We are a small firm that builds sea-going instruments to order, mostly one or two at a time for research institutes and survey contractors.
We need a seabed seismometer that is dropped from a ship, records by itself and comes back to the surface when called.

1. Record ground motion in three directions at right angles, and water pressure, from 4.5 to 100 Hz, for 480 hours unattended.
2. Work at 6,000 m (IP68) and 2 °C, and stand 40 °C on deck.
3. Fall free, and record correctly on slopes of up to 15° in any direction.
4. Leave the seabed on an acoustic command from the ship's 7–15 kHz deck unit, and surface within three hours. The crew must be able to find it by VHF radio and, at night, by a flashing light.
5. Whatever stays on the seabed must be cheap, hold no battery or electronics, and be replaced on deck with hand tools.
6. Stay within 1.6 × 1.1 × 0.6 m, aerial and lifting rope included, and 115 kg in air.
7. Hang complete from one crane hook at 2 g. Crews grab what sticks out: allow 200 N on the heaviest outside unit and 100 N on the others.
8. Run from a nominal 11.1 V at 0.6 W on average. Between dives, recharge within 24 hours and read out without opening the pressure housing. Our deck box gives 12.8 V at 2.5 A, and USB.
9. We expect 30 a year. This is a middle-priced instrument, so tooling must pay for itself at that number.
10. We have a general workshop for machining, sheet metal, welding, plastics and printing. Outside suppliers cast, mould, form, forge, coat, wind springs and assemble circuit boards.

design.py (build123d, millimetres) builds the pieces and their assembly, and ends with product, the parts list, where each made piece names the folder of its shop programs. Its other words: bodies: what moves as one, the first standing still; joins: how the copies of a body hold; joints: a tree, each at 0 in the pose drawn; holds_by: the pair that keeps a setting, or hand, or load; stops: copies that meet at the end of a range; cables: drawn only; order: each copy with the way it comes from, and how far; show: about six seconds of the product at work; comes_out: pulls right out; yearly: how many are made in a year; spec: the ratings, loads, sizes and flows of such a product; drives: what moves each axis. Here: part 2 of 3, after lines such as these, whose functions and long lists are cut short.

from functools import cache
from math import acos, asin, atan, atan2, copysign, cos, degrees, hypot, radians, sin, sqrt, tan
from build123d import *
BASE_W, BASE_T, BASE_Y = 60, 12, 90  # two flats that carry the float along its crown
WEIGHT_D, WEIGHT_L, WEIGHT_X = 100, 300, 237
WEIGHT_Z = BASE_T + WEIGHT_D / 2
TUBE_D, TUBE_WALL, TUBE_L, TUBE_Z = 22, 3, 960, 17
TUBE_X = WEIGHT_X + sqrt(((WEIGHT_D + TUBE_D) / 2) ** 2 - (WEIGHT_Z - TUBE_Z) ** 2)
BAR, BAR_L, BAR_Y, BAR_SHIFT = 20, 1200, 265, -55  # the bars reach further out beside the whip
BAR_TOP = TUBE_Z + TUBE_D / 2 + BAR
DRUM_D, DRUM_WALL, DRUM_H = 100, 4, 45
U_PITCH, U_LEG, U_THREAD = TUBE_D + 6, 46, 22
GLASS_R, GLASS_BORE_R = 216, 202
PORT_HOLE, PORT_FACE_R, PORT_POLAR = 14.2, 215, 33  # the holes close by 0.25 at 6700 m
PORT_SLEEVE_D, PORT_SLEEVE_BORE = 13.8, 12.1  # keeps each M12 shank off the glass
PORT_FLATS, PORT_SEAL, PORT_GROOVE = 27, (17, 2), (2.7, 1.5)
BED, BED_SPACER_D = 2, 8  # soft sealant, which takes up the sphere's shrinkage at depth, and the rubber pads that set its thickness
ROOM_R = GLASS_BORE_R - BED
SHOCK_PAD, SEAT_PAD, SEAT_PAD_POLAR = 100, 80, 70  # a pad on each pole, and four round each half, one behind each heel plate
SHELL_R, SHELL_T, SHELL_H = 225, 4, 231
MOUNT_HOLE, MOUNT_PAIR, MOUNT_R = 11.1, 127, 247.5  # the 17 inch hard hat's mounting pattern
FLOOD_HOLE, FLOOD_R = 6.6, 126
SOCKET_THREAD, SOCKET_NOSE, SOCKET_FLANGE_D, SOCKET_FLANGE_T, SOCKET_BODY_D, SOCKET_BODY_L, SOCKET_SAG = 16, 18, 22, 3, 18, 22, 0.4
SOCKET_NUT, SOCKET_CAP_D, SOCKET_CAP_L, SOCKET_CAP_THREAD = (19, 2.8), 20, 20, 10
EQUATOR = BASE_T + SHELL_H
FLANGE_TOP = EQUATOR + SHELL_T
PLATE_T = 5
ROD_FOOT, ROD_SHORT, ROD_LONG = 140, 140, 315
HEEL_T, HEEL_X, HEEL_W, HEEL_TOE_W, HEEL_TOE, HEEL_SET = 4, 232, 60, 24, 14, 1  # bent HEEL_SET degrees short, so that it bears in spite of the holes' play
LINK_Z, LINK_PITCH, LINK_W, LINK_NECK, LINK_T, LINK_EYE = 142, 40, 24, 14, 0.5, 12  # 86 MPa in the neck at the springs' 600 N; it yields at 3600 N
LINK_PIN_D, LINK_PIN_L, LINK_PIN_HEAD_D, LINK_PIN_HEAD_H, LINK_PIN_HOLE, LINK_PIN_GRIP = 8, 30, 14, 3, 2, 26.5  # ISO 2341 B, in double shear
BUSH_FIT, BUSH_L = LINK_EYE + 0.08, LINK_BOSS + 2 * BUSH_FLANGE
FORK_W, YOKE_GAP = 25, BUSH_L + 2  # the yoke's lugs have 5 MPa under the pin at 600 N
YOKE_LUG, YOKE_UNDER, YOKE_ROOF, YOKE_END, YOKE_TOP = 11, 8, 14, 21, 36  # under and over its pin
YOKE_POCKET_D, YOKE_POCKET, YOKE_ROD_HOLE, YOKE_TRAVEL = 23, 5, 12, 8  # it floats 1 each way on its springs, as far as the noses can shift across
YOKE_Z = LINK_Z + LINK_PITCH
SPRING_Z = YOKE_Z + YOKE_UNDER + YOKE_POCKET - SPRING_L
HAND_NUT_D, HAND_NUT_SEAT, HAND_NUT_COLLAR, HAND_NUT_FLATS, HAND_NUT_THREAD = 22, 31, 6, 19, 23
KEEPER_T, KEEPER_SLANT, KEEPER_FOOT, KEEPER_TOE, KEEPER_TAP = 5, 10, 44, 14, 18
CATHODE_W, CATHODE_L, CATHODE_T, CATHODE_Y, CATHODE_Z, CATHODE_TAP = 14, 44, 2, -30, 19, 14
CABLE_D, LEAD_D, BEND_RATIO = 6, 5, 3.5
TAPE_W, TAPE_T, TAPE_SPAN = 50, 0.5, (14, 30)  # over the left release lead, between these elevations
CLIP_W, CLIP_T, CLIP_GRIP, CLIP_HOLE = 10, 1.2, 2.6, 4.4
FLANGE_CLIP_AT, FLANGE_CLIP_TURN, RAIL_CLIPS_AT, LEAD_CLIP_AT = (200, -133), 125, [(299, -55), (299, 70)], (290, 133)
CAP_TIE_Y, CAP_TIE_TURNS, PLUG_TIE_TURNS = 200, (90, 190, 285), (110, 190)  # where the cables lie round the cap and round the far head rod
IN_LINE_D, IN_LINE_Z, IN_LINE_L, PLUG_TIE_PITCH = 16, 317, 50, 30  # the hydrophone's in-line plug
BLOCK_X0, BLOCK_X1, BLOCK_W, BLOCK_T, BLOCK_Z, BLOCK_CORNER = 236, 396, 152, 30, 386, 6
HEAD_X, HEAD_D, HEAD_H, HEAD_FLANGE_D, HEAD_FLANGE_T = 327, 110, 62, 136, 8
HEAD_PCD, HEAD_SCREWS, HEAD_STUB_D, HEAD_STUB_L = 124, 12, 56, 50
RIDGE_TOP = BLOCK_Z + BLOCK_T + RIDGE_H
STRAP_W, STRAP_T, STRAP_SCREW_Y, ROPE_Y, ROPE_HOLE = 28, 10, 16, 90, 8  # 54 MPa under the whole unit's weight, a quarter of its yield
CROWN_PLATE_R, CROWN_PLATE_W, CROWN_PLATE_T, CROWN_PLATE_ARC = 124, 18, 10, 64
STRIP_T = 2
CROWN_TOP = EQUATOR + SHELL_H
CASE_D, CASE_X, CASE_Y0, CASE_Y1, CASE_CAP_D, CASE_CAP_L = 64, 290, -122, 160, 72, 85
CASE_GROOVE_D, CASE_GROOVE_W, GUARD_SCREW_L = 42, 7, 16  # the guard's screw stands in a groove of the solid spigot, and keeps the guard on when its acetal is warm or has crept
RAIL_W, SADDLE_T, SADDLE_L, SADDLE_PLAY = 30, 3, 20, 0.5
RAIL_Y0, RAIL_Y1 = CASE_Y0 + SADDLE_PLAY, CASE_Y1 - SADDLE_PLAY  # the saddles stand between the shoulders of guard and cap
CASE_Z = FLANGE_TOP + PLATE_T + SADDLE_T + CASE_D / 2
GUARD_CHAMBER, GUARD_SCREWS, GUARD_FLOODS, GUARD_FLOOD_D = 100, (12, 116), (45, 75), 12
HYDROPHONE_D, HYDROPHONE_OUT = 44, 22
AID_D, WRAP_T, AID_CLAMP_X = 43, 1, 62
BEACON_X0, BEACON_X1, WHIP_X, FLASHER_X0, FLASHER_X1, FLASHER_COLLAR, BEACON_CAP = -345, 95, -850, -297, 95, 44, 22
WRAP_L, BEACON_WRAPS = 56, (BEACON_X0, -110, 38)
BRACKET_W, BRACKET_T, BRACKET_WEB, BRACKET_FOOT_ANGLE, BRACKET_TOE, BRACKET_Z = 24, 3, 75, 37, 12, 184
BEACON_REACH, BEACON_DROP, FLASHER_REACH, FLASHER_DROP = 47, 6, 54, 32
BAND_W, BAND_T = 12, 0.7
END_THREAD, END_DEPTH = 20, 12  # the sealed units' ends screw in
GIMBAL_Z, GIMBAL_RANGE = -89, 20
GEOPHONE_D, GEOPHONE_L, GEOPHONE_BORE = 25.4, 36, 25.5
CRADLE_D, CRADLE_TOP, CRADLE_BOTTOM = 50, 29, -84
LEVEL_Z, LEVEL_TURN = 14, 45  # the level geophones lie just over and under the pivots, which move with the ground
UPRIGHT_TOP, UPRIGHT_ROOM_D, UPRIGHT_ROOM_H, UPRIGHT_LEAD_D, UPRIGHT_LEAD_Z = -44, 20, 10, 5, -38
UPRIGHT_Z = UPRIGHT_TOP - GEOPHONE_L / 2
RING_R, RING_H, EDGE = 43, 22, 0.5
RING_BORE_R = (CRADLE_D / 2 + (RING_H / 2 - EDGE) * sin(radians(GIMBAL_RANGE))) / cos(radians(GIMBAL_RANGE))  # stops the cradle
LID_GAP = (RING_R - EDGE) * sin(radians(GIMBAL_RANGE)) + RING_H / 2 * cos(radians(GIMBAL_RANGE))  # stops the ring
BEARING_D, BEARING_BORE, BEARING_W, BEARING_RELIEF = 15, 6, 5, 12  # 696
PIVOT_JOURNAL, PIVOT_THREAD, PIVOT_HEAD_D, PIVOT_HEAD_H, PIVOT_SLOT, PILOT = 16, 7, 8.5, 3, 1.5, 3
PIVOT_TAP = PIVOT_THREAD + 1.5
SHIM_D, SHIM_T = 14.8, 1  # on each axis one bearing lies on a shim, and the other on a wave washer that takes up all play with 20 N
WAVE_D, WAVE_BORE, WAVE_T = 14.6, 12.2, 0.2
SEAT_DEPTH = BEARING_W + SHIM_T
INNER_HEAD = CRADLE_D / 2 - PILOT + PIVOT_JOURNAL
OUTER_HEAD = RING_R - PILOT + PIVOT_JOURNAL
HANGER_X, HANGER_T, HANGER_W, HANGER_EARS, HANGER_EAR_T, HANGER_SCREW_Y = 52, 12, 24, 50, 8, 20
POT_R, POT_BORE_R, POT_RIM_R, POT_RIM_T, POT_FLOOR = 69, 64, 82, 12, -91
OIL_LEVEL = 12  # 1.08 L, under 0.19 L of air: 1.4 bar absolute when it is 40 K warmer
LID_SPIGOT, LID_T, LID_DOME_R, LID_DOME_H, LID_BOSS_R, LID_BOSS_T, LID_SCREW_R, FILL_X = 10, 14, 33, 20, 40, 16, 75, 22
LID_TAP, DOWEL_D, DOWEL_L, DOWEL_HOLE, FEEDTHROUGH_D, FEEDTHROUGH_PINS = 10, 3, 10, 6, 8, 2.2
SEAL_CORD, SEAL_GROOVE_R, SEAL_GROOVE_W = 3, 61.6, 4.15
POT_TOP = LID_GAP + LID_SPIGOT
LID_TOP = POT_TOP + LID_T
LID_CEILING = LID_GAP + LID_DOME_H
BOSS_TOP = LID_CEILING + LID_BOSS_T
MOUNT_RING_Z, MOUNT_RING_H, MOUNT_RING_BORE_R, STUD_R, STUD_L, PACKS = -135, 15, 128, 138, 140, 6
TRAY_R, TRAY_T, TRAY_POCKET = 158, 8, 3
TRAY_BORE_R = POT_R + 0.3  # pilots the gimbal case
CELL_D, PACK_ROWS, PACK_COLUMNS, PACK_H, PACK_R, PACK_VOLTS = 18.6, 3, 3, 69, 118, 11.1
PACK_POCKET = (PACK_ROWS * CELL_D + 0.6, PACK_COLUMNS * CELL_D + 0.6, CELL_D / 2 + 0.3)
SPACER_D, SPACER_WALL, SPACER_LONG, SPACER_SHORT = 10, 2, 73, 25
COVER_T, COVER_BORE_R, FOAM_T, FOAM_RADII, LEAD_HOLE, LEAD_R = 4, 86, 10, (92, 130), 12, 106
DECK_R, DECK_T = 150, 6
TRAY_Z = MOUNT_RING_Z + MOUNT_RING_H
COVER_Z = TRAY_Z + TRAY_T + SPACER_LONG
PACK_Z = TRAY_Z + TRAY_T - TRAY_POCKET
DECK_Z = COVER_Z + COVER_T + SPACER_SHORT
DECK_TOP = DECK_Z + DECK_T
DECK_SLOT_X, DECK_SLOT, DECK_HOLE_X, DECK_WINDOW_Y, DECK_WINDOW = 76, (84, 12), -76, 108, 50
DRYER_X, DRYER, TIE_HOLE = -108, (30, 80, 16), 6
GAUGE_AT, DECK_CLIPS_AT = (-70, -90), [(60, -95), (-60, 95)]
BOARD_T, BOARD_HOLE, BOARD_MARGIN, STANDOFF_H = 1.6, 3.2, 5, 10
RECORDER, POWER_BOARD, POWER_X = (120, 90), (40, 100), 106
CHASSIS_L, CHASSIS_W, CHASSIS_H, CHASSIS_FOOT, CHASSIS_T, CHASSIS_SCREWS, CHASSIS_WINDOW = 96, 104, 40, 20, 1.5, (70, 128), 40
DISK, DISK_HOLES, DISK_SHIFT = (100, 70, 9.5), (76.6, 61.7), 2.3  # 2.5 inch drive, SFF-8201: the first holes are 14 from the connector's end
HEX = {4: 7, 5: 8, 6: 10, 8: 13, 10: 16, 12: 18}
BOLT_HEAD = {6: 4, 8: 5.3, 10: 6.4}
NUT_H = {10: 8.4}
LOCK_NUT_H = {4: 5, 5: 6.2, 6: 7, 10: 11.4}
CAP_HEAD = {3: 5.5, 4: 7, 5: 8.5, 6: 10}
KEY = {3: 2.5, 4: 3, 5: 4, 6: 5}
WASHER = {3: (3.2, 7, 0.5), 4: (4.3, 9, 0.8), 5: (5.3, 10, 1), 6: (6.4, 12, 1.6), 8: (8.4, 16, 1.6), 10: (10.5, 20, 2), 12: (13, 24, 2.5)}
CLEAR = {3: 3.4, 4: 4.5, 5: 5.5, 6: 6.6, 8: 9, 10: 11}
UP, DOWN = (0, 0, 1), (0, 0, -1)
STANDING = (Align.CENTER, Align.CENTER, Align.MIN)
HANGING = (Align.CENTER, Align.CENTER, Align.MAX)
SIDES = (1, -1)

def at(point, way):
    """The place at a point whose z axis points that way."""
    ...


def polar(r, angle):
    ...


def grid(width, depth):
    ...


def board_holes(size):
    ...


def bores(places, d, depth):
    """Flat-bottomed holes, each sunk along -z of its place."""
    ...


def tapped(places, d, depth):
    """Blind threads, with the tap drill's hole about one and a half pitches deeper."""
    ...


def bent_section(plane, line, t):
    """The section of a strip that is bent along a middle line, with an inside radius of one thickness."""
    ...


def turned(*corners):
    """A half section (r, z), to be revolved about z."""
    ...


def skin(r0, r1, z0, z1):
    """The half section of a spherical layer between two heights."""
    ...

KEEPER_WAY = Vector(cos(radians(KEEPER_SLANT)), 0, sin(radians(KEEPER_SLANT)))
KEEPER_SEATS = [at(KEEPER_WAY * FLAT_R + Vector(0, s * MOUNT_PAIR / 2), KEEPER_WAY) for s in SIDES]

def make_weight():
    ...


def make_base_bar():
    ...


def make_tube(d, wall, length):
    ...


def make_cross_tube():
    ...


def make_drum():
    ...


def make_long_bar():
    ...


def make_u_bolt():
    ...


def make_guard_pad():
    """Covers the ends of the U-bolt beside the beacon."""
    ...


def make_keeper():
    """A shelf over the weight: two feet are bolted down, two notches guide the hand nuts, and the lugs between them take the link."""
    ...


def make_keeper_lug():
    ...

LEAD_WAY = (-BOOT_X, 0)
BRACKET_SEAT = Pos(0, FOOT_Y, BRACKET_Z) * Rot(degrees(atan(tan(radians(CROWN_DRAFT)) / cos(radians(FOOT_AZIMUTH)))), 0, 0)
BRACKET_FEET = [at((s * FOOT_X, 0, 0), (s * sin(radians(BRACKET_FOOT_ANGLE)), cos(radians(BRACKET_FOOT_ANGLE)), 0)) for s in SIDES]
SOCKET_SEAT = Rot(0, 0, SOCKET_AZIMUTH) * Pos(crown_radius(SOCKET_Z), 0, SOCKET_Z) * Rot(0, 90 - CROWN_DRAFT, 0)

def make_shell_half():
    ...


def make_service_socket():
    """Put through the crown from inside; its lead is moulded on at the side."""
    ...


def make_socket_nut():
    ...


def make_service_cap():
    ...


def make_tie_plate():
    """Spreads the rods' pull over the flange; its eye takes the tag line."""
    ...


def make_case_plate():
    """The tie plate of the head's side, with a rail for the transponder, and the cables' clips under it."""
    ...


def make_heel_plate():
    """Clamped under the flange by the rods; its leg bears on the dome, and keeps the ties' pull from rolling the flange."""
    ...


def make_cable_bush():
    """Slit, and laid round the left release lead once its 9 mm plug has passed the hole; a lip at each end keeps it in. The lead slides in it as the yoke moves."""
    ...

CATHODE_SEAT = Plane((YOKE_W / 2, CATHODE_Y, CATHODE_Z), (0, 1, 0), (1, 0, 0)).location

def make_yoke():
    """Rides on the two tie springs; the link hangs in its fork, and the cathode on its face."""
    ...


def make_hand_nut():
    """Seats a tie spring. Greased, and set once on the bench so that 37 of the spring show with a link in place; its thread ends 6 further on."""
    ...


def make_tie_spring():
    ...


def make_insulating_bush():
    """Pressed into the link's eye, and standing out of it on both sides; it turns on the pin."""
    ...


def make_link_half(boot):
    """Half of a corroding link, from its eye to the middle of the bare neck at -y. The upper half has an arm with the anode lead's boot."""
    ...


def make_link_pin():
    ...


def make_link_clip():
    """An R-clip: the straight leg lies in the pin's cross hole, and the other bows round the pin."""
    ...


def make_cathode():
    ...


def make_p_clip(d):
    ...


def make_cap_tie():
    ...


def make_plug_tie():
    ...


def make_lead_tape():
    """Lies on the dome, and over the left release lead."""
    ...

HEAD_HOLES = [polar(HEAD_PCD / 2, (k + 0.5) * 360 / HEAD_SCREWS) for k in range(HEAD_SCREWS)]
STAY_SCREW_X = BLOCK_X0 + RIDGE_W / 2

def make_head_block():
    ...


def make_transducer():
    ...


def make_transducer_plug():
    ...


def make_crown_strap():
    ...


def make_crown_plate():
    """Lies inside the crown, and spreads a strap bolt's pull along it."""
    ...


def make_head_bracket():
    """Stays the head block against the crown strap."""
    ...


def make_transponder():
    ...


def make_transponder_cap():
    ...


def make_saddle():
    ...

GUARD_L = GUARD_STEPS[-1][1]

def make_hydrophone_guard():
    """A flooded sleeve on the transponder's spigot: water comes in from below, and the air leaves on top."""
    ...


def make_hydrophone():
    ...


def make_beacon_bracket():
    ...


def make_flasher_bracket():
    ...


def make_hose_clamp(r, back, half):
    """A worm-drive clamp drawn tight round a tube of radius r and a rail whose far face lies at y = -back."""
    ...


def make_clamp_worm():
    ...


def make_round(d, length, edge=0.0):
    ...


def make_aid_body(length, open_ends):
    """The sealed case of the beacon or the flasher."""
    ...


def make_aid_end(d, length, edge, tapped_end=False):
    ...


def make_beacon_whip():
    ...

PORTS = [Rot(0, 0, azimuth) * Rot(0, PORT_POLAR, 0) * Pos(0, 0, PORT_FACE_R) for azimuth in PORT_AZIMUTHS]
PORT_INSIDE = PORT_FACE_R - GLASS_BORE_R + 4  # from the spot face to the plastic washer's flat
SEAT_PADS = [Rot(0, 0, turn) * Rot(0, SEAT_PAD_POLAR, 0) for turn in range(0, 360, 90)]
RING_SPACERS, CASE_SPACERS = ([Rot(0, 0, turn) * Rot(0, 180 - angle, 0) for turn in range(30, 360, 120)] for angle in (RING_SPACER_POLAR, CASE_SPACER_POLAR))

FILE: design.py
def make_hemisphere(ports=()):
    with BuildPart() as glass:
        revolve(skin(GLASS_BORE_R, GLASS_R, 0, GLASS_R + 1), Axis.Z)
        for port in ports:
            add(bores([port], PORT_HOLE, 20), mode=Mode.SUBTRACT)
            add(bores([port * Pos(0, 0, 2)], 50, 2), mode=Mode.SUBTRACT)
    return glass.part


def make_sealant_strip():
    with BuildPart() as strip:
        revolve(skin(GLASS_R, GLASS_R + 1.5, -10, 10), Axis.Z)
    return strip.part


def make_sphere_tape():
    with BuildPart() as tape:
        revolve(skin(GLASS_R, GLASS_R + 2.5, -25, 25), Axis.Z)
        add(make_sealant_strip(), mode=Mode.SUBTRACT)
    return tape.part


def make_shock_pad(side):
    """6 thick; drawn as the flange bolts draw the shell onto it."""
    with BuildPart() as pad:
        revolve(skin(GLASS_R, SHELL_R - SHELL_T, GLASS_R / 2, SHELL_R), Axis.Z)
        Box(side, side, SHELL_R, align=STANDING, mode=Mode.INTERSECT)
    return pad.part


def make_penetrator(plug_d, plug_h):
    """A hexagon with an O-ring groove in its face, an M12 shank, and its mated plug or cap."""
    groove, (width, depth) = PORT_SEAL[0] / 2, PORT_GROOVE
    with BuildPart() as penetrator:
        with BuildSketch():
            RegularPolygon(PORT_FLATS / 2, 6, major_radius=False, rotation=30)
        extrude(amount=10)
        Cylinder(plug_d / 2, 10 + plug_h, align=STANDING)
        fillet(penetrator.edges().sort_by(Axis.Z)[-1], 2)
        Cylinder(6, 35, align=HANGING)
        revolve(turned((groove, 0), (groove + width, 0), (groove + width, depth), (groove, depth)), Axis.Z, mode=Mode.SUBTRACT)
    return penetrator.part


def make_glass_washer():
    """Its sleeve centres the shank in the glass, and ends short of the spot face."""
    with BuildPart() as washer:
        with Locations((0, 0, -PORT_FACE_R)):
            Sphere(GLASS_BORE_R, rotation=(90, 0, 0))
        with Locations((0, 0, -PORT_INSIDE)):
            Cylinder(14, 10, align=STANDING, mode=Mode.INTERSECT)
            Cylinder(PORT_SLEEVE_D / 2, PORT_INSIDE - 1, align=STANDING)
            Cylinder(PORT_SLEEVE_BORE / 2, PORT_INSIDE, align=STANDING, mode=Mode.SUBTRACT)
    return washer.part


def make_disc_spring():
    with BuildPart() as spring:
        revolve(turned((6.1, 0.35), (11.5, 0), (11.5, 1.25), (6.1, 1.6)), Axis.Z)
    return spring.part


def make_bed_spacer():
    with BuildPart() as spacer:
        revolve(skin(ROOM_R, GLASS_BORE_R, ROOM_R / 2, GLASS_R), Axis.Z)
        Cylinder(BED_SPACER_D / 2, GLASS_R, align=STANDING, mode=Mode.INTERSECT)
    return spacer.part


def make_bed(z0, z1, spacers):
    with BuildPart() as bed:
        revolve(skin(ROOM_R, GLASS_BORE_R, z0, z1), Axis.Z)
        add(bores([spacer * Pos(0, 0, GLASS_BORE_R) for spacer in spacers], BED_SPACER_D, 2 * BED), mode=Mode.SUBTRACT)
    return bed.part


# ---------------------------------------------------------------- gimbal

INNER_PIVOTS = [at((0, s * INNER_HEAD, 0), (0, s, 0)) for s in SIDES]
OUTER_PIVOTS = [at((s * OUTER_HEAD, 0, 0), (s, 0, 0)) for s in SIDES]
LEVEL_WAYS = [(*polar(1, turn), 0) for turn in (LEVEL_TURN, LEVEL_TURN + 90)]
GEOPHONES = [Pos(0, 0, UPRIGHT_Z), *[at((0, 0, s * LEVEL_Z), way) for s, way in zip(SIDES, LEVEL_WAYS)]]
GEOPHONE_SCREWS = [at((0, 0, UPRIGHT_Z), (0, 1, 0)), *[at((0, 0, s * LEVEL_Z), way) for s, way in zip(SIDES, LEVEL_WAYS[::-1])]]
HANGER_HOLES = grid(2 * HANGER_X, 2 * HANGER_SCREW_Y)
LID_HOLES = [polar(LID_SCREW_R, turn) for turn in range(30, 360, 60)]
POT_HEEL = -GIMBAL_Z - sqrt(ROOM_R**2 - POT_R**2)
LID_FIT_R = POT_BORE_R - 0.1
SEAL_Z = LID_GAP + LID_SPIGOT / 2
PIN_TIPS = LID_CEILING - 3


def pivot_seats(pivots, depth):
    """The pilot and the M4 thread that a pivot screw goes into."""
    return bores(pivots, BEARING_BORE, PIVOT_JOURNAL) + tapped(pivots, 4, PIVOT_JOURNAL + depth)


def bearing_seats(pivots, rim):
    """A seat for a 696 bearing and its shim or wave washer, open toward the pivot screw's head and rim deep beyond it."""
    return bores([pivot * Pos(0, 0, rim) for pivot in pivots], BEARING_D, rim + SEAT_DEPTH) + bores(pivots, BEARING_RELIEF, 11)


def make_wave_washer():
    """Three waves, at their working height; 1.9 high when free."""
    wave = (SHIM_T - WAVE_T) / 2
    rims = [Edge.make_spline([(*polar(d / 2, turn), wave + wave * cos(radians(3 * turn))) for turn in range(0, 360, 10)], periodic=True) for d in (WAVE_BORE, WAVE_D)]
    with BuildPart() as washer:
        extrude(Face.make_surface_from_curves(*rims), WAVE_T, dir=UP)
    return washer.part


def make_geophone():
    with BuildPart() as geophone:
        Cylinder(GEOPHONE_D / 2, GEOPHONE_L)
        chamfer(geophone.edges().filter_by(GeomType.CIRCLE), 0.8)
        with Locations((0, 0, GEOPHONE_L / 2)), GridLocations(10, 0, 2, 1):
            Cylinder(0.8, 3, align=STANDING)
    return geophone.part


def make_cradle():
    """The pendulum: two level geophones, crossed, at its pivots, and the upright one in its foot."""
    with BuildPart() as cradle:
        with Locations((0, 0, CRADLE_BOTTOM)):
            Cylinder(CRADLE_D / 2, CRADLE_TOP - CRADLE_BOTTOM, align=STANDING)
            Cylinder(GEOPHONE_BORE / 2, UPRIGHT_TOP - CRADLE_BOTTOM, align=STANDING, mode=Mode.SUBTRACT)
        chamfer([edge for edge in cradle.edges().filter_by(GeomType.CIRCLE) if round(edge.arc_center.Z) != UPRIGHT_TOP], EDGE)
        with Locations((0, 0, UPRIGHT_TOP)):
            Cylinder(UPRIGHT_ROOM_D / 2, UPRIGHT_ROOM_H, align=STANDING, mode=Mode.SUBTRACT)
        add(bores([at((0, -CRADLE_D / 2, UPRIGHT_LEAD_Z), (0, -1, 0))], UPRIGHT_LEAD_D, CRADLE_D / 2), mode=Mode.SUBTRACT)
        add(bores([place * Pos(0, 0, CRADLE_D) for place in GEOPHONES[1:]], GEOPHONE_BORE, 2 * CRADLE_D), mode=Mode.SUBTRACT)
        add(bores([place * Pos(0, 0, CRADLE_D / 2) for place in GEOPHONE_SCREWS], 4, CRADLE_D / 2), mode=Mode.SUBTRACT)
        add(pivot_seats(INNER_PIVOTS, PIVOT_TAP), mode=Mode.SUBTRACT)
    return cradle.part


def make_gimbal_ring():
    with BuildPart() as ring:
        Cylinder(RING_R, RING_H)
        Hole(RING_BORE_R)
        chamfer(ring.edges().filter_by(GeomType.CIRCLE), EDGE)
        add(bearing_seats(INNER_PIVOTS, RING_R - INNER_HEAD), mode=Mode.SUBTRACT)
        add(pivot_seats(OUTER_PIVOTS, RING_R - RING_BORE_R), mode=Mode.SUBTRACT)
    return ring.part


def hanger_outline():
    with BuildSketch(Plane.YZ) as outline:
        Circle(HANGER_W / 2)
        Rectangle(HANGER_W, LID_GAP, align=(Align.CENTER, Align.MIN))
        with Locations((0, LID_GAP)):
            Rectangle(HANGER_EARS, HANGER_EAR_T, align=(Align.CENTER, Align.MAX))
        fillet(outline.vertices().sort_by_distance((0, LID_GAP - HANGER_EAR_T))[:2], 4)
    return outline.sketch


def make_hanger():
    face = HANGER_X + HANGER_T / 2
    with BuildPart() as hanger:
        extrude(Pos(HANGER_X, 0, 0) * hanger_outline(), HANGER_T / 2, both=True)
        add(bearing_seats(OUTER_PIVOTS[:1], face - OUTER_HEAD), mode=Mode.SUBTRACT)
        chamfer(hanger.faces().sort_by(Axis.X)[-1].inner_wires()[0].edges(), EDGE)
        add(bores([Pos(x, y, LID_GAP) for x, y in HANGER_HOLES[:2]], CLEAR[4], HANGER_EAR_T + 1), mode=Mode.SUBTRACT)
        add(bores([Pos(HANGER_X, 0, LID_GAP)], DOWEL_D, DOWEL_HOLE), mode=Mode.SUBTRACT)
    return hanger.part


PIVOT_PROFILE = [  # from the tip to the head: M4 thread, relief, journal for the 696 bearing
    (1.5, -PIVOT_JOURNAL - PIVOT_THREAD), (2, -PIVOT_JOURNAL - PIVOT_THREAD + 0.5), (2, -PIVOT_JOURNAL - 1.5), (1.55, -PIVOT_JOURNAL - 1.5), (1.55, -PIVOT_JOURNAL),
    (2.7, -PIVOT_JOURNAL), (2.995, -PIVOT_JOURNAL + 0.3), (2.995, 0), (PIVOT_HEAD_D / 2, 0), (PIVOT_HEAD_D / 2, PIVOT_HEAD_H)]


def make_pivot_screw():
    with BuildPart() as screw:
        revolve(turned((0, PIVOT_PROFILE[0][1]), *PIVOT_PROFILE, (0, PIVOT_HEAD_H)), Axis.Z)
        with Locations((0, 0, PIVOT_HEAD_H)):
            Box(2 * PIVOT_HEAD_D, PIVOT_SLOT, PIVOT_SLOT, align=HANGING, mode=Mode.SUBTRACT)
    return screw.part


def make_gimbal_case():
    """Holds the silicone oil that damps the gimbal; its foot is matched to the glass."""
    with BuildPart() as pot:
        with BuildSketch(Plane.XZ):
            with BuildLine():
                RadiusArc((POT_R, POT_HEEL), (0, -GIMBAL_Z - ROOM_R), ROOM_R)
                Polyline((POT_R, POT_HEEL), (POT_R, POT_TOP - POT_RIM_T), (POT_RIM_R, POT_TOP - POT_RIM_T), (POT_RIM_R, POT_TOP), (POT_BORE_R + 1, POT_TOP), (POT_BORE_R, POT_TOP - 2), (POT_BORE_R, POT_FLOOR), (0, POT_FLOOR), (0, -GIMBAL_Z - ROOM_R))
            make_face()
        revolve(axis=Axis.Z)
        add(bores([Pos(x, y, POT_TOP) for x, y in LID_HOLES], 4, POT_RIM_T + 1), mode=Mode.SUBTRACT)
    return pot.part


def make_damping_oil():
    """300 000 cSt: the cradle creeps level within a minute, and moves with its case from 1 Hz up."""
    swing = degrees(acos(cos(radians(GIMBAL_RANGE)) ** 2))
    heel = Vector(CRADLE_D / 2 + 1, CRADLE_BOTTOM - 1).rotate(Axis.Z, swing)
    waist = RING_R + 2, heel.Y + (heel.X - RING_R - 2) / tan(radians(swing))
    shelf, rim = -HANGER_W / 2 - 2, HANGER_X + HANGER_T / 2 + 3
    with BuildPart() as oil:
        with BuildSketch(Plane.XZ):
            with BuildLine():
                RadiusArc(heel, (0, -heel.length), heel.length)
                Polyline(heel, waist, (waist[0], shelf), (rim, shelf), (rim, OIL_LEVEL), (POT_BORE_R, OIL_LEVEL), (POT_BORE_R, POT_FLOOR), (0, POT_FLOOR), (0, -heel.length))
            make_face()
        revolve(axis=Axis.Z)
    return oil.part


def make_gimbal_lid():
    """The hollow under its middle holds the leads' spirals."""
    low, high = SEAL_Z - SEAL_GROOVE_W / 2, SEAL_Z + SEAL_GROOVE_W / 2
    with BuildPart() as lid:
        revolve(turned((0, LID_CEILING), (LID_DOME_R, LID_CEILING), (LID_DOME_R, LID_GAP), (LID_FIT_R - EDGE, LID_GAP), (LID_FIT_R, LID_GAP + EDGE), (LID_FIT_R, low), (SEAL_GROOVE_R, low), (SEAL_GROOVE_R, high),
                       (LID_FIT_R, high), (LID_FIT_R, POT_TOP), (POT_RIM_R, POT_TOP), (POT_RIM_R, LID_TOP), (LID_BOSS_R, LID_TOP), (LID_BOSS_R, BOSS_TOP), (0, BOSS_TOP)), Axis.Z)
        Hole(FEEDTHROUGH_D / 2, BOSS_TOP)
        with Locations((FILL_X, 0)):
            Hole(3, BOSS_TOP)
        with Locations(*LID_HOLES):
            Hole(CLEAR[4] / 2, LID_TOP)
        add(tapped([at((x, y, LID_GAP), DOWN) for x, y in HANGER_HOLES], 4, LID_TAP), mode=Mode.SUBTRACT)
        add(bores([at((s * HANGER_X, 0, LID_GAP), DOWN) for s in SIDES], DOWEL_D, DOWEL_HOLE), mode=Mode.SUBTRACT)
    return lid.part


def make_feedthrough():
    with BuildPart() as feedthrough:
        with BuildSketch():
            RegularPolygon(9, 6, major_radius=False)
        extrude(amount=5)
        Cylinder(7, 16, align=STANDING)
        Cylinder(FEEDTHROUGH_D / 2, LID_BOSS_T, align=HANGING)
        with PolarLocations(FEEDTHROUGH_PINS, 6):
            Cylinder(0.4, BOSS_TOP - PIN_TIPS, align=HANGING)
    return feedthrough.part


# ---------------------------------------------------------------- batteries, decks and recorder

STUDS = [polar(STUD_R, k * 360 / PACKS) for k in range(PACKS)]
PACK_TURNS = [(k + 0.5) * 360 / PACKS for k in range(PACKS)]
LEAD_HOLES = [polar(LEAD_R, turn) for turn in PACK_TURNS]
STANDOFFS = board_holes(RECORDER) + [(POWER_X + x, y) for x, y in board_holes(POWER_BOARD)]
DECK_THREADS = STANDOFFS + grid(*CHASSIS_SCREWS)
TIE_HOLES = [(DRYER_X + s * (DRYER[0] / 2 + 0.6), 0) for s in SIDES]
MOUNT_RING_LIP = -sqrt(ROOM_R**2 - TRAY_R**2)
MOUNT_RING_FOOT_R = sqrt(ROOM_R**2 - MOUNT_RING_Z**2)
CHASSIS_HALF = [((CHASSIS_W - CHASSIS_T) / 2, CHASSIS_H - CHASSIS_T / 2), ((CHASSIS_W - CHASSIS_T) / 2, CHASSIS_T / 2), (CHASSIS_W / 2 + CHASSIS_FOOT, CHASSIS_T / 2)]
CHASSIS_LINE = [(-y, z) for y, z in CHASSIS_HALF[::-1]] + CHASSIS_HALF


def make_mounting_ring():
    with BuildPart() as ring:
        with BuildSketch(Plane.XZ):
            with BuildLine():
                RadiusArc((TRAY_R, MOUNT_RING_LIP), (MOUNT_RING_FOOT_R, MOUNT_RING_Z), ROOM_R)
                Polyline((TRAY_R, MOUNT_RING_LIP), (TRAY_R, TRAY_Z), (MOUNT_RING_BORE_R, TRAY_Z), (MOUNT_RING_BORE_R, MOUNT_RING_Z), (MOUNT_RING_FOOT_R, MOUNT_RING_Z))
            make_face()
        revolve(axis=Axis.Z)
        add(bores([Pos(x, y, TRAY_Z) for x, y in STUDS], 5, MOUNT_RING_H + 1), mode=Mode.SUBTRACT)
    return ring.part


def pack_pockets():
    with BuildSketch() as pockets:
        with PolarLocations(PACK_R, PACKS, PACK_TURNS[0]):
            RectangleRounded(*PACK_POCKET)
    return pockets.sketch


def make_battery_tray():
    with BuildPart() as tray:
        Cylinder(TRAY_R, TRAY_T, align=STANDING)
        Hole(TRAY_BORE_R)
        with Locations(*STUDS):
            Hole(CLEAR[5] / 2)
        extrude(Pos(0, 0, TRAY_T) * pack_pockets(), -TRAY_POCKET, mode=Mode.SUBTRACT)
    return tray.part


def make_battery_pack():
    with BuildPart() as pack:
        with BuildSketch():
            Rectangle((PACK_ROWS - 0.3) * CELL_D, (PACK_COLUMNS - 1) * CELL_D)
            Rectangle((PACK_ROWS - 1) * CELL_D, (PACK_COLUMNS - 0.3) * CELL_D)
            with GridLocations(CELL_D, CELL_D, PACK_ROWS, PACK_COLUMNS):
                Circle(CELL_D / 2)
        extrude(amount=PACK_H)
    return pack.part


def make_battery_pad():
    """Drawn free; the cover squeezes it from 10 to 7 on the packs."""
    with BuildPart() as pad:
        Cylinder(FOAM_RADII[1], FOAM_T, align=STANDING)
        Hole(FOAM_RADII[0])
        with Locations(*LEAD_HOLES):
            Hole(LEAD_HOLE / 2)
    return pad.part


def make_battery_cover():
    with BuildPart() as cover:
        Cylinder(DECK_R, COVER_T, align=STANDING)
        Hole(COVER_BORE_R)
        with Locations(*STUDS):
            Hole(CLEAR[5] / 2)
        with Locations(*LEAD_HOLES):
            Hole(LEAD_HOLE / 2)
    return cover.part


def make_long_spacer():
    return make_tube(SPACER_D, SPACER_WALL, SPACER_LONG)


def make_short_spacer():
    return make_tube(SPACER_D, SPACER_WALL, SPACER_SHORT)


def make_deck():
    with BuildPart() as deck:
        with BuildSketch():
            Circle(DECK_R)
            with Locations((DECK_SLOT_X, 0)):
                SlotOverall(*DECK_SLOT, rotation=90, mode=Mode.SUBTRACT)
            for d, places in ((CLEAR[5], STUDS), (LEAD_HOLE, [(DECK_HOLE_X, 0)]), (DECK_WINDOW, [(0, s * DECK_WINDOW_Y) for s in SIDES]), (TIE_HOLE, TIE_HOLES), (3, DECK_THREADS), (4, DECK_CLIPS_AT)):
                with Locations(*places):
                    Circle(d / 2, mode=Mode.SUBTRACT)
        extrude(amount=DECK_T)
    return deck.part


def make_board(size):
    with BuildPart() as board:
        Box(*size, BOARD_T, align=STANDING)
        with Locations(*board_holes(size)):
            Hole(BOARD_HOLE / 2)
    return board.part


def make_recorder_board():
    return make_board(RECORDER)


def make_power_board():
    return make_board(POWER_BOARD)


def make_chassis():
    """Shields the recorder board and carries the disk."""
    with BuildPart() as chassis:
        extrude(bent_section(Plane.YZ, CHASSIS_LINE, CHASSIS_T), CHASSIS_L / 2, both=True)
        for d, places in ((CLEAR[3], grid(*CHASSIS_SCREWS)), (CLEAR[3], grid(*DISK_HOLES)), (CHASSIS_WINDOW, [(0, 0)])):
            with Locations(*places):
                Hole(d / 2, CHASSIS_H + 1)
    return chassis.part


def make_disk():
    with BuildPart() as disk:
        with BuildSketch(), Locations((DISK_SHIFT, 0)):
            RectangleRounded(*DISK[:2], 3)
        extrude(amount=DISK[2])
        with Locations(*grid(*DISK_HOLES)):
            Cylinder(1.5, 4.5, align=STANDING, mode=Mode.SUBTRACT)
        with Locations((-14, 0, DISK[2])):
            Cylinder(31, 0.4, align=HANGING, mode=Mode.SUBTRACT)
    return disk.part


def make_desiccant():
    with BuildPart() as bag:
        Box(*DRYER, align=STANDING)
        fillet(bag.edges().filter_by(Axis.Y), 4)
    return bag.part


def make_cable_tie():
    with BuildPart() as tie:
        with BuildSketch(Plane.XZ):
            with Locations((0, (DRYER[2] - DECK_T) / 2)):
                RectangleRounded(DRYER[0] + 2.4, DRYER[2] + DECK_T + 2.4, 3)
                RectangleRounded(DRYER[0], DRYER[2] + DECK_T, 1.8, mode=Mode.SUBTRACT)
            with Locations((0, DRYER[2])):
                Rectangle(6, 5, align=(Align.CENTER, Align.MIN))
        extrude(amount=1.8, both=True)
    return tie.part


# ---------------------------------------------------------------- standard parts

def hexagon(flats, height):
    with BuildSketch() as section:
        RegularPolygon(flats / 2, 6, major_radius=False)
    return Solid.extrude(section.face(), (0, 0, height))


@cache
def make_hex_bolt(d, length):
    with BuildPart() as bolt:
        add(hexagon(HEX[d], BOLT_HEAD[d]))
        Cylinder(d / 2, length, align=HANGING)
    return bolt.part


@cache
def make_cap_screw(d, length):
    with BuildPart() as screw:
        Cylinder(CAP_HEAD[d] / 2, d, align=STANDING)
        Cylinder(d / 2, length, align=HANGING)
        add(Pos(0, 0, d / 2) * hexagon(KEY[d], d), mode=Mode.SUBTRACT)
    return screw.part


@cache
def make_set_screw(d, length):
    with BuildPart() as screw:
        Cylinder(d / 2, length, align=HANGING)
        add(hexagon(d / 2, -d / 2), mode=Mode.SUBTRACT)
    return screw.part


@cache
def make_nut(d, height):
    with BuildPart() as nut:
        add(hexagon(HEX[d], height))
        Hole(d / 2)
    return nut.part


@cache
def make_washer(d):
    bore, outside, thickness = WASHER[d]
    return make_tube(outside, (outside - bore) / 2, thickness)


@cache
def make_rod(d, length):
    with BuildPart() as rod:
        Cylinder(d / 2, length, align=HANGING)
    return rod.part


def make_standoff():
    with BuildPart() as standoff:
        add(hexagon(5.5, STANDOFF_H))
        Cylinder(1.5, DECK_T, align=HANGING)
        with Locations((0, 0, STANDOFF_H)):
            Hole(1.5, 6)
    return standoff.part


def make_o_ring(bore, cord):
    with BuildPart() as ring:
        Torus((bore + cord) / 2, cord / 2)
    return ring.part


# ---------------------------------------------------------------- places

ENDS = [Rot(0, 0, 0), Rot(0, 0, 180)]
OVER = Rot(180, 0, 0)
CENTRE = Pos(0, 0, EQUATOR)

HALVES = [CENTRE, CENTRE * OVER]
GIMBAL = Pos(0, 0, EQUATOR + GIMBAL_Z)
DECK = Pos(0, 0, EQUATOR + DECK_TOP)
WEIGHTS = [end * Pos(WEIGHT_X, 0, WEIGHT_Z) for end in ENDS]
CROSSINGS = grid(2 * TUBE_X, 2 * BAR_Y)
U_LEGS = [Pos(x + leg * U_PITCH / 2, y, BAR_TOP) for x, y in CROSSINGS for leg in SIDES]
KEEPER_BOLTS = [weight * seat * Pos(0, 0, KEEPER_T) for weight in WEIGHTS for seat in KEEPER_SEATS]
RODS = [Pos(x, y, 0) for x, y in grid(2 * MOUNT_R, MOUNT_PAIR)]
FLANGE_BOLTS = [Pos(x, y, EQUATOR) for x, y in grid(MOUNT_PAIR, 2 * MOUNT_R)]
YOKES = [end * Pos(MOUNT_R, 0, YOKE_Z) for end in ENDS]
UPPER_EYES, LOWER_EYES = ([end * Pos(MOUNT_R, 0, z) * Rot(turn, 0, 0) for end in ENDS] for z, turn in ((YOKE_Z, 90), (LINK_Z, -90)))
LINK_PINS = [end * Plane((MOUNT_R, FORK_W / 2, z), (-1, 0, 0), (0, 1, 0)).location for z in (YOKE_Z, LINK_Z) for end in ENDS]
LUGS = [end * Pos(MOUNT_R, y, LINK_Z) * Rot(90, 0, 0) for end in ENDS for y in (FORK_W / 2, KEEPER_T - FORK_W / 2)]
CATHODES = [yoke * CATHODE_SEAT for yoke in YOKES]
SERVICE = CENTRE * SOCKET_SEAT
FLANGE_CLIP = Pos(*FLANGE_CLIP_AT, EQUATOR - SHELL_T) * Rot(0, 0, FLANGE_CLIP_TURN) * OVER
RAIL_CLIPS = [Pos(x, y, FLANGE_TOP) * OVER for x, y in RAIL_CLIPS_AT]
LEAD_CLIP = Pos(*LEAD_CLIP_AT, FLANGE_TOP) * ENDS[1] * OVER
DECK_CLIPS = [DECK * Pos(x, y) * Rot(0, 0, copysign(90, y)) for x, y in DECK_CLIPS_AT]
TAPPED_CLIPS = [*RAIL_CLIPS, LEAD_CLIP, *DECK_CLIPS]
CAP_TIE = Pos(CASE_X, CAP_TIE_Y, CASE_Z) * Rot(90, 0, 0)
HEAD = Pos(HEAD_X, 0, BLOCK_Z + BLOCK_T)
CASE = Pos(CASE_X, CASE_Y0, CASE_Z) * Rot(90, 0, 0)
CASE_CLAMPS = [Pos(CASE_X, y, CASE_Z) * Rot(90, 0, 0) for y in (RAIL_Y1 - SADDLE_L / 2, RAIL_Y0 + SADDLE_L / 2)]
CROWN_BOLTS = [half * BRACKET_SEAT * foot for half in HALVES for foot in BRACKET_FEET]
STRAP_BOLTS = [Pos(0, s * FLOOD_R, CROWN_TOP) for s in SIDES]
FLASHER = HALVES[0] * BRACKET_SEAT * Pos(0, FLASHER_REACH + WRAP_T + AID_D / 2, -FLASHER_DROP)
BEACON = HALVES[1] * BRACKET_SEAT * Pos(0, BEACON_REACH + WRAP_T + AID_D / 2, -BEACON_DROP)
PIVOTS = [GIMBAL * pivot for pivot in INNER_PIVOTS + OUTER_PIVOTS]
SPHERE_SEATS = [half * seat for half in HALVES for seat in SEAT_PADS]
UNDER_PORTS = [CENTRE * port * Pos(0, 0, -PORT_INSIDE) * OVER for port in PORTS]
W3, W4, W6, W8, W10 = (WASHER[d][2] for d in (3, 4, 6, 8, 10))
CROWN_SAG = 0.1  # a washer bridges the crown's hollow side by this much


def along_x(x, way=1):
    return Pos(x, 0, 0) * Rot(0, 90 * way, 0)


def lift(z):
    return Pos(0, 0, z)


AID_CLAMPS = [aid * along_x(s * AID_CLAMP_X) for aid in (FLASHER, BEACON) for s in SIDES]
AID_WORM = Rot(0, 0, -20) * Pos(0, AID_D / 2 + WRAP_T + BAND_T)


if __name__ == "__main__":
    shell_half, weight, long_bar, pivot_screw = make_shell_half(), make_weight(), make_long_bar(), make_pivot_screw()
    geophone, battery_pack, hanger, glass_washer = make_geophone(), make_battery_pack(), make_hanger(), make_glass_washer()
    seat_pad, bed_spacer = make_shock_pad(SEAT_PAD), make_bed_spacer()
    assembly = Compound(children=[
        *[Pos(0, s * BASE_Y, BASE_T / 2) * make_base_bar() for s in SIDES],  # Base bar
        *[place * Plane((0, 0, 0), (0, 1, 0), KEEPER_WAY).location * weight for place in WEIGHTS],  # Weight
        *[at((s * TUBE_X, -TUBE_L / 2, TUBE_Z), (0, 1, 0)) * make_cross_tube() for s in SIDES],  # Cross tube
        *[Pos(BAR_SHIFT, s * BAR_Y, BAR_TOP - BAR / 2) * long_bar for s in SIDES],  # Long bar
        *[Pos(BAR_SHIFT + x, y, BAR_TOP) * make_drum() for x, y in grid(BAR_L - DRUM_D, 2 * BAR_Y)],  # Drum
        *[Pos(x, y, TUBE_Z) * make_u_bolt() for x, y in CROSSINGS],  # U-bolt
        *[place * make_washer(6) for place in U_LEGS],  # U-bolt washer
        *[place * lift(W6) * make_nut(6, LOCK_NUT_H[6]) for place in U_LEGS],  # U-bolt nut
        Pos(-TUBE_X, -BAR_Y, BAR_TOP + W6 + LOCK_NUT_H[6]) * make_guard_pad(),  # Guard pad-1
        *[place * make_keeper() for place in WEIGHTS],  # Keeper
        *[place * make_keeper_lug() for place in LUGS],  # Keeper lug
        *[place * make_washer(8) for place in KEEPER_BOLTS],  # Keeper washer
        *[place * lift(W8) * make_hex_bolt(8, 20) for place in KEEPER_BOLTS],  # Keeper bolt

        *[half * shell_half for half in HALVES],  # Shell half
        *[place * turn * lift(SHELL_T) * make_washer(10) for turn in (lift(0), OVER) for place in FLANGE_BOLTS],  # Flange washer
        *[place * lift(SHELL_T + W10) * make_hex_bolt(10, 25) for place in FLANGE_BOLTS],  # Flange bolt
        *[place * OVER * lift(SHELL_T + W10) * make_nut(10, LOCK_NUT_H[10]) for place in FLANGE_BOLTS],  # Flange nut
        lift(FLANGE_TOP) * make_case_plate(),  # Case plate-1
        ENDS[1] * lift(FLANGE_TOP) * make_tie_plate(),  # Tie plate-1
        *[rod * lift(ROD_FOOT + ROD_LONG) * make_rod(10, ROD_LONG) for rod in RODS[:2]],  # Head rod
        *[rod * lift(ROD_FOOT + ROD_SHORT) * make_rod(10, ROD_SHORT) for rod in RODS[2:]],  # Tie rod
        *[rod * lift(FLANGE_TOP + PLATE_T) * make_washer(10) for rod in RODS],  # Rod washer
        *[end * CENTRE * make_heel_plate() for end in ENDS],  # Heel plate
        *[rod * lift(FLANGE_TOP + PLATE_T + W10) * make_nut(10, LOCK_NUT_H[10]) for rod in RODS[:2]],  # Rod nut
        *[rod * HALVES[1] * lift(SHELL_T + HEEL_T) * make_nut(10, LOCK_NUT_H[10]) for rod in RODS],  # Rod nut
        *[rod * lift(FLANGE_TOP + PLATE_T + W10 + k * NUT_H[10]) * make_nut(10, NUT_H[10]) for k in (0, 1) for rod in RODS[2:]],  # Jam nut
        *[rod * lift(YOKE_Z + YOKE_END + YOKE_TRAVEL) * make_nut(10, LOCK_NUT_H[10]) for rod in RODS],  # Yoke lock nut
        Pos(*LEAD_WAY, FLANGE_TOP + PLATE_T) * make_cable_bush(),  # Cable bush-1
        *[place * make_yoke() for place in YOKES],  # Yoke
        *[rod * lift(SPRING_Z) * make_tie_spring() for rod in RODS],  # Tie spring
        *[rod * lift(SPRING_Z - HAND_NUT_SEAT) * make_hand_nut() for rod in RODS],  # Hand nut
        *[eye * lift(-BUSH_L / 2) * make_insulating_bush() for eye in UPPER_EYES + LOWER_EYES],  # Insulating bush
        *[eye * make_link_half(True) for eye in UPPER_EYES],  # Corroding link top
        *[eye * make_link_half(False) for eye in LOWER_EYES],  # Corroding link foot
        *[place * make_link_pin() for place in LINK_PINS[:2]],  # Upper link pin
        *[place * make_link_pin() for place in LINK_PINS[2:]],  # Lower link pin
        *[place * lift(-LINK_PIN_GRIP) * OVER * make_link_clip() for place in LINK_PINS],  # Link clip
        *[place * make_cathode() for place in CATHODES],  # Cathode
        *[place * lift(CATHODE_T) * make_cap_screw(5, 12) for place in CATHODES],  # Cathode screw

        SERVICE * make_service_socket(),  # Service socket-1
        SERVICE * make_socket_nut(),  # Socket nut-1
        SERVICE * lift(SOCKET_NOSE - SOCKET_CAP_THREAD) * make_service_cap(),  # Service cap-1
        *[place * make_p_clip(CABLE_D) for place in (FLANGE_CLIP, *RAIL_CLIPS, DECK_CLIPS[0])],  # Cable clip
        *[place * make_p_clip(LEAD_D) for place in (LEAD_CLIP, DECK_CLIPS[1])],  # Lead clip
        *[place * lift(CLIP_GRIP) * make_washer(4) for place in (*TAPPED_CLIPS, FLANGE_CLIP)],  # Clip washer
        *[place * lift(CLIP_GRIP + W4) * make_cap_screw(4, 10) for place in TAPPED_CLIPS],  # Clip screw
        FLANGE_CLIP * OVER * lift(2 * SHELL_T) * make_washer(4),  # Clip washer-7
        FLANGE_CLIP * OVER * lift(2 * SHELL_T + W4) * make_cap_screw(4, 20),  # Clip bolt-1
        FLANGE_CLIP * lift(CLIP_GRIP + W4) * make_nut(4, LOCK_NUT_H[4]),  # Clip nut-1
        CAP_TIE * make_cap_tie(),  # Cap tie-1
        *[RODS[0] * lift(IN_LINE_Z + s * PLUG_TIE_PITCH / 2) * make_plug_tie() for s in SIDES],  # Plug tie
        CENTRE * ENDS[1] * Rot(0, -TAPE_SPAN[0], 0) * make_lead_tape(),  # Lead tape-1

        lift(BLOCK_Z) * make_head_block(),  # Head block-1
        *[rod * face * make_washer(10) for face in (lift(BLOCK_Z) * OVER, lift(RIDGE_TOP)) for rod in RODS[:2]],  # Block washer
        *[rod * face * lift(W10) * make_nut(10, LOCK_NUT_H[10]) for face in (lift(BLOCK_Z) * OVER, lift(RIDGE_TOP)) for rod in RODS[:2]],  # Block nut
        HEAD * make_transducer(),  # Transducer-1
        HEAD * lift(-HEAD_STUB_L) * make_transducer_plug(),  # Transducer plug-1
        *[HEAD * Pos(x, y, HEAD_FLANGE_T) * make_cap_screw(5, 20) for x, y in HEAD_HOLES],  # Transducer screw
        lift(CROWN_TOP) * make_crown_strap(),  # Crown strap-1
        *[place * lift(STRAP_T) * make_hex_bolt(6, 35) for place in STRAP_BOLTS],  # Strap bolt
        *[end * lift(CROWN_TOP - SHELL_T - CROWN_PLATE_T) * make_crown_plate() for end in ENDS],  # Crown plate
        *[place * OVER * lift(SHELL_T + CROWN_PLATE_T) * make_nut(6, LOCK_NUT_H[6]) for place in STRAP_BOLTS],  # Strap nut
        lift(CROWN_TOP) * make_head_bracket(),  # Head bracket-1
        *[Pos(0, s * STRAP_SCREW_Y, CROWN_TOP + STRAP_T + STRIP_T) * make_cap_screw(5, 8) for s in SIDES],  # Strap screw
        Pos(STAY_SCREW_X, 0, RIDGE_TOP + STRIP_T) * make_hex_bolt(6, 14),  # Bracket screw-1

        *[place * make_saddle() for place in CASE_CLAMPS],  # Saddle
        CASE * make_transponder(),  # Transponder-1
        CASE * lift(CASE_Y0 - CASE_Y1) * make_transponder_cap(),  # Transponder cap-1
        *[place * make_hose_clamp(CASE_D / 2, CASE_D / 2 + SADDLE_T + PLATE_T, RAIL_W / 2) for place in CASE_CLAMPS],  # Case clamp
        *[place * Pos(0, CASE_D / 2 + BAND_T) * make_clamp_worm() for place in CASE_CLAMPS],  # Case clamp worm
        CASE * make_hydrophone_guard(),  # Hydrophone guard-1
        CASE * lift(GUARD_L + HYDROPHONE_OUT) * make_hydrophone(),  # Hydrophone-1
        *[CASE * at((0, -d / 2 - GUARD_SCREW_L, z), (0, -1, 0)) * make_set_screw(6, GUARD_SCREW_L) for d, z in zip((CASE_GROOVE_D, HYDROPHONE_D), GUARD_SCREWS)],  # Guard screw

        HALVES[0] * BRACKET_SEAT * make_flasher_bracket(),  # Flasher bracket-1
        HALVES[1] * BRACKET_SEAT * make_beacon_bracket(),  # Beacon bracket-1
        *[place * lift(BRACKET_T) * make_hex_bolt(6, 20) for place in CROWN_BOLTS],  # Crown bolt
        *[place * OVER * lift(SHELL_T + CROWN_SAG) * make_washer(6) for place in CROWN_BOLTS],  # Crown washer
        *[place * OVER * lift(SHELL_T + CROWN_SAG + W6) * make_nut(6, LOCK_NUT_H[6]) for place in CROWN_BOLTS],  # Crown nut
        FLASHER * along_x(FLASHER_X0) * make_aid_body(FLASHER_X1 - FLASHER_X0, 1),  # Flasher-1
        FLASHER * along_x(FLASHER_X0, -1) * make_aid_end(AID_D, FLASHER_COLLAR, 2, tapped_end=True),  # Flasher collar-1
        FLASHER * along_x(FLASHER_X0 - FLASHER_COLLAR, -1) * make_aid_end(24, FLASHER_COLLAR, 11),  # Flasher lens-1
        BEACON * along_x(BEACON_X0) * make_aid_body(BEACON_X1 - BEACON_X0, 2),  # Beacon-1
        BEACON * along_x(BEACON_X0, -1) * make_beacon_whip(),  # Beacon whip-1
        BEACON * along_x(BEACON_X1) * make_aid_end(AID_D, BEACON_CAP, 1, tapped_end=True),  # Beacon cap-1
        BEACON * along_x(BEACON_X1 + BEACON_CAP) * make_aid_end(AID_D - 6, 12, 3),  # Beacon switch-1
        *[FLASHER * along_x(s * AID_CLAMP_X - WRAP_L / 2) * make_tube(AID_D + 2 * WRAP_T, WRAP_T, WRAP_L) for s in SIDES],  # Tape wrap
        *[BEACON * along_x(x) * make_tube(AID_D + 2 * WRAP_T, WRAP_T, WRAP_L) for x in BEACON_WRAPS],  # Tape wrap
        *[place * make_hose_clamp(AID_D / 2 + WRAP_T, AID_D / 2 + WRAP_T + BRACKET_T, BRACKET_W / 2) for place in AID_CLAMPS],  # Tube clamp
        *[place * AID_WORM * make_clamp_worm() for place in AID_CLAMPS],  # Tube clamp worm

        HALVES[0] * make_hemisphere(PORTS),  # Upper hemisphere-1
        HALVES[1] * make_hemisphere(),  # Lower hemisphere-1
        CENTRE * make_sealant_strip(),  # Sealant strip-1
        CENTRE * make_sphere_tape(),  # Sphere tape-1
        *[half * make_shock_pad(SHOCK_PAD) for half in HALVES],  # Shock pad
        *[place * seat_pad for place in SPHERE_SEATS],  # Seat pad
        *[CENTRE * port * make_penetrator(20, 22) for port in PORTS[:2]],  # Bulkhead connector
        CENTRE * PORTS[2] * make_penetrator(18, 8),  # Relief valve-1
        *[CENTRE * port * lift(1) * make_o_ring(*PORT_SEAL) for port in PORTS],  # Port O-ring
        *[CENTRE * port * glass_washer for port in PORTS],  # Glass washer
        *[place * make_washer(12) for place in UNDER_PORTS],  # Port washer
        *[place * lift(WASHER[12][2]) * make_disc_spring() for place in UNDER_PORTS],  # Disc spring
        *[place * lift(WASHER[12][2] + 1.6) * make_nut(12, 6) for place in UNDER_PORTS],  # Port nut

        *[CENTRE * place * bed_spacer for place in RING_SPACERS + CASE_SPACERS],  # Bed spacer
        CENTRE * make_bed(-GLASS_R, GIMBAL_Z + POT_HEEL - BED, CASE_SPACERS),  # Case bed-1
        GIMBAL * make_gimbal_case(),  # Gimbal case-1
        GIMBAL * make_damping_oil(),  # Damping oil-1
        GIMBAL * make_gimbal_lid(),  # Gimbal lid-1
        GIMBAL * lift(SEAL_Z) * make_o_ring(123, SEAL_CORD),  # Lid O-ring-1
        *[GIMBAL * Pos(x, y, LID_TOP) * make_cap_screw(4, 25) for x, y in LID_HOLES],  # Lid screw
        GIMBAL * lift(BOSS_TOP) * make_feedthrough(),  # Feedthrough-1
        GIMBAL * Pos(FILL_X, 0, BOSS_TOP) * make_washer(6),  # Fill seal-1
        GIMBAL * Pos(FILL_X, 0, BOSS_TOP + W6) * make_cap_screw(6, 16),  # Fill screw-1
        *[GIMBAL * end * hanger for end in ENDS],  # Hanger
        *[GIMBAL * Pos(s * HANGER_X, 0, LID_GAP - DOWEL_L / 2) * make_round(DOWEL_D, DOWEL_L) for s in SIDES],  # Hanger dowel
        *[GIMBAL * Pos(x, y, LID_GAP - HANGER_EAR_T) * OVER * make_cap_screw(4, 16) for x, y in HANGER_HOLES],  # Hanger screw
        GIMBAL * make_gimbal_ring(),  # Gimbal ring-1
        *[pivot * lift(-SEAT_DEPTH) * make_tube(SHIM_D, (SHIM_D - BEARING_RELIEF) / 2, SHIM_T) for pivot in PIVOTS[::2]],  # Bearing shim
        *[pivot * lift(-SEAT_DEPTH) * make_wave_washer() for pivot in PIVOTS[1::2]],  # Wave washer
        *[pivot * lift(-BEARING_W) * make_tube(BEARING_D, 2.9, BEARING_W) for pivot in PIVOTS],  # Bearing outer
        *[pivot * lift(-BEARING_W) * make_tube(8.9, 1.45, BEARING_W) for pivot in PIVOTS],  # Bearing inner
        *[pivot * pivot_screw for pivot in PIVOTS],  # Pivot screw
        GIMBAL * make_cradle(),  # Cradle-1
        GIMBAL * GEOPHONES[0] * geophone,  # Vertical geophone-1
        *[GIMBAL * place * geophone for place in GEOPHONES[1:]],  # Horizontal geophone
        *[GIMBAL * place * lift(GEOPHONE_D / 2 + 10) * make_set_screw(4, 10) for place in GEOPHONE_SCREWS],  # Geophone screw

        CENTRE * make_bed(MOUNT_RING_Z, MOUNT_RING_LIP, RING_SPACERS),  # Ring bed-1
        CENTRE * make_mounting_ring(),  # Mounting ring-1
        *[CENTRE * Pos(x, y, MOUNT_RING_Z + 1 + STUD_L) * make_rod(5, STUD_L) for x, y in STUDS],  # Stud
        CENTRE * lift(TRAY_Z) * make_battery_tray(),  # Battery tray-1
        *[CENTRE * Rot(0, 0, turn) * Pos(PACK_R, 0, PACK_Z) * battery_pack for turn in PACK_TURNS],  # Battery pack
        *[CENTRE * Pos(x, y, TRAY_Z + TRAY_T) * make_long_spacer() for x, y in STUDS],  # Long spacer
        CENTRE * lift(COVER_Z - FOAM_T) * make_battery_pad(),  # Battery pad-1
        CENTRE * lift(COVER_Z) * make_battery_cover(),  # Battery cover-1
        *[CENTRE * Pos(x, y, COVER_Z + COVER_T) * make_short_spacer() for x, y in STUDS],  # Short spacer
        CENTRE * lift(DECK_Z) * make_deck(),  # Deck-1
        *[DECK * Pos(x, y) * make_washer(5) for x, y in STUDS],  # Deck washer
        *[DECK * Pos(x, y, WASHER[5][2]) * make_nut(5, LOCK_NUT_H[5]) for x, y in STUDS],  # Deck nut
        *[DECK * Pos(x, y) * make_standoff() for x, y in STANDOFFS],  # Standoff
        DECK * lift(STANDOFF_H) * make_recorder_board(),  # Recorder board-1
        DECK * Pos(POWER_X, 0, STANDOFF_H) * make_power_board(),  # Power board-1
        *[DECK * Pos(x, y, STANDOFF_H + BOARD_T) * make_cap_screw(3, 6) for x, y in STANDOFFS],  # Board screw
        DECK * make_chassis(),  # Chassis-1
        *[DECK * Pos(x, y, CHASSIS_T) * make_washer(3) for x, y in grid(*CHASSIS_SCREWS)],  # Chassis washer
        *[DECK * Pos(x, y, CHASSIS_T + W3) * make_cap_screw(3, 8) for x, y in grid(*CHASSIS_SCREWS)],  # Chassis screw
        DECK * lift(CHASSIS_H) * make_disk(),  # Hard disk-1
        *[DECK * Pos(x, y, CHASSIS_H - CHASSIS_T) * OVER * make_washer(3) for x, y in grid(*DISK_HOLES)],  # Disk washer
        *[DECK * Pos(x, y, CHASSIS_H - CHASSIS_T - W3) * OVER * make_cap_screw(3, 5) for x, y in grid(*DISK_HOLES)],  # Disk screw
        DECK * Pos(DRYER_X, 0) * make_desiccant(),  # Desiccant-1
        DECK * Pos(DRYER_X, 0) * make_cable_tie(),  # Cable tie-1
        DECK * Pos(*GAUGE_AT) * make_round(40, 14, 2),  # Vacuum gauge-1
    ])


# ---------------------------------------------------------------- product

STEEL, STAINLESS, ACETAL, ALUMINIUM = "mild steel S235", "stainless steel 316", "acetal (POM)", "aluminium 6061-T6"
RED, GREY, BLACK, WHITE, BLUE, YELLOW = "#a3211a paint", "#7d858c plastic", "black plastic", "white plastic", "#2f7fd0 plastic", "#f0c21c plastic"
LINK = "electrolytic release link, coated 0.5 mm quarter-hard 316 plate that parts at its bare neck at 1 A"
TRANSDUCER = "acoustic transducer head 7-15 kHz, 6000 m, with its plug"
TRANSPONDER = "acoustic release transponder 6000 m, own lithium battery with protection, 2 burn outputs 18 V 1 A, grooved mounting spigot"
RADIO = "submersible VHF radio beacon 7300 m, own cells and pressure switch"
XENON = "submersible xenon flasher 7300 m, own cells and pressure switch"
SPHERE = "borosilicate glass instrument hemisphere 432 x 14, ground rim, 6700 m"
HOSE_CLAMP = "worm-drive hose clamp {} x 12, A4"
CLEVIS_PIN = f"clevis pin ISO2341 B {LINK_PIN_D} x {LINK_PIN_L}, 2 mm cross hole, "
P_CLIP = "nylon P-clip {} mm, 10 wide, M4, black"
SEALANT = "flexible polyurethane adhesive sealant, 2 mm bed"


def made(name, material, finish=None, **more):
    return {name: {"folder": name.lower().replace(" ", "_"), "material": material, "finish": finish or material, **more}}


def bought(name, material, finish, grams, **more):
    return {"bought": name, "material": material, "finish": finish, "grams": grams, **more}


def thread(male, d, pitch, start, end):
    return {"male": male, "d": d, "pitch": pitch, "from": list(start), "to": list(end)}


def spigot(way=-1):
    return thread(True, END_THREAD, 1.5, (0, 0, 0), (0, 0, way * END_DEPTH))


def socket(z, way):
    return thread(False, END_THREAD, 1.5, (0, 0, z), (0, 0, z + way * (END_DEPTH + 2)))


def copies(name, *numbers):
    return [f"{name}-{k}" for k in numbers]


def every(name, count):
    return copies(name, *range(1, count + 1))


def put(names, way=UP, travel=100):
    return {"put": [names] if isinstance(names, str) else names, "from": list(way), "travel": travel}


def fit(name, places, first=1, travel=40, sign=1):
    """One step a copy, each along the z axis of its place."""
    return [put(f"{name}-{first + k}", place.z_axis.direction * sign, travel) for k, place in enumerate(places)]


def in_place(names, how):
    return {"put": names, "in_place": how}


def group(name, *steps):
    return {"group": name, "steps": list(steps)}


def bearing_steps(k):
    """A pivot's shim or wave washer, and then its bearing."""
    way, under = PIVOTS[k].z_axis.direction, ("Bearing shim", "Wave washer")[k % 2]
    return [put(f"{under}-{k // 2 + 1}", way, 20), put([f"Bearing outer-{k + 1}", f"Bearing inner-{k + 1}"], way, 20)]
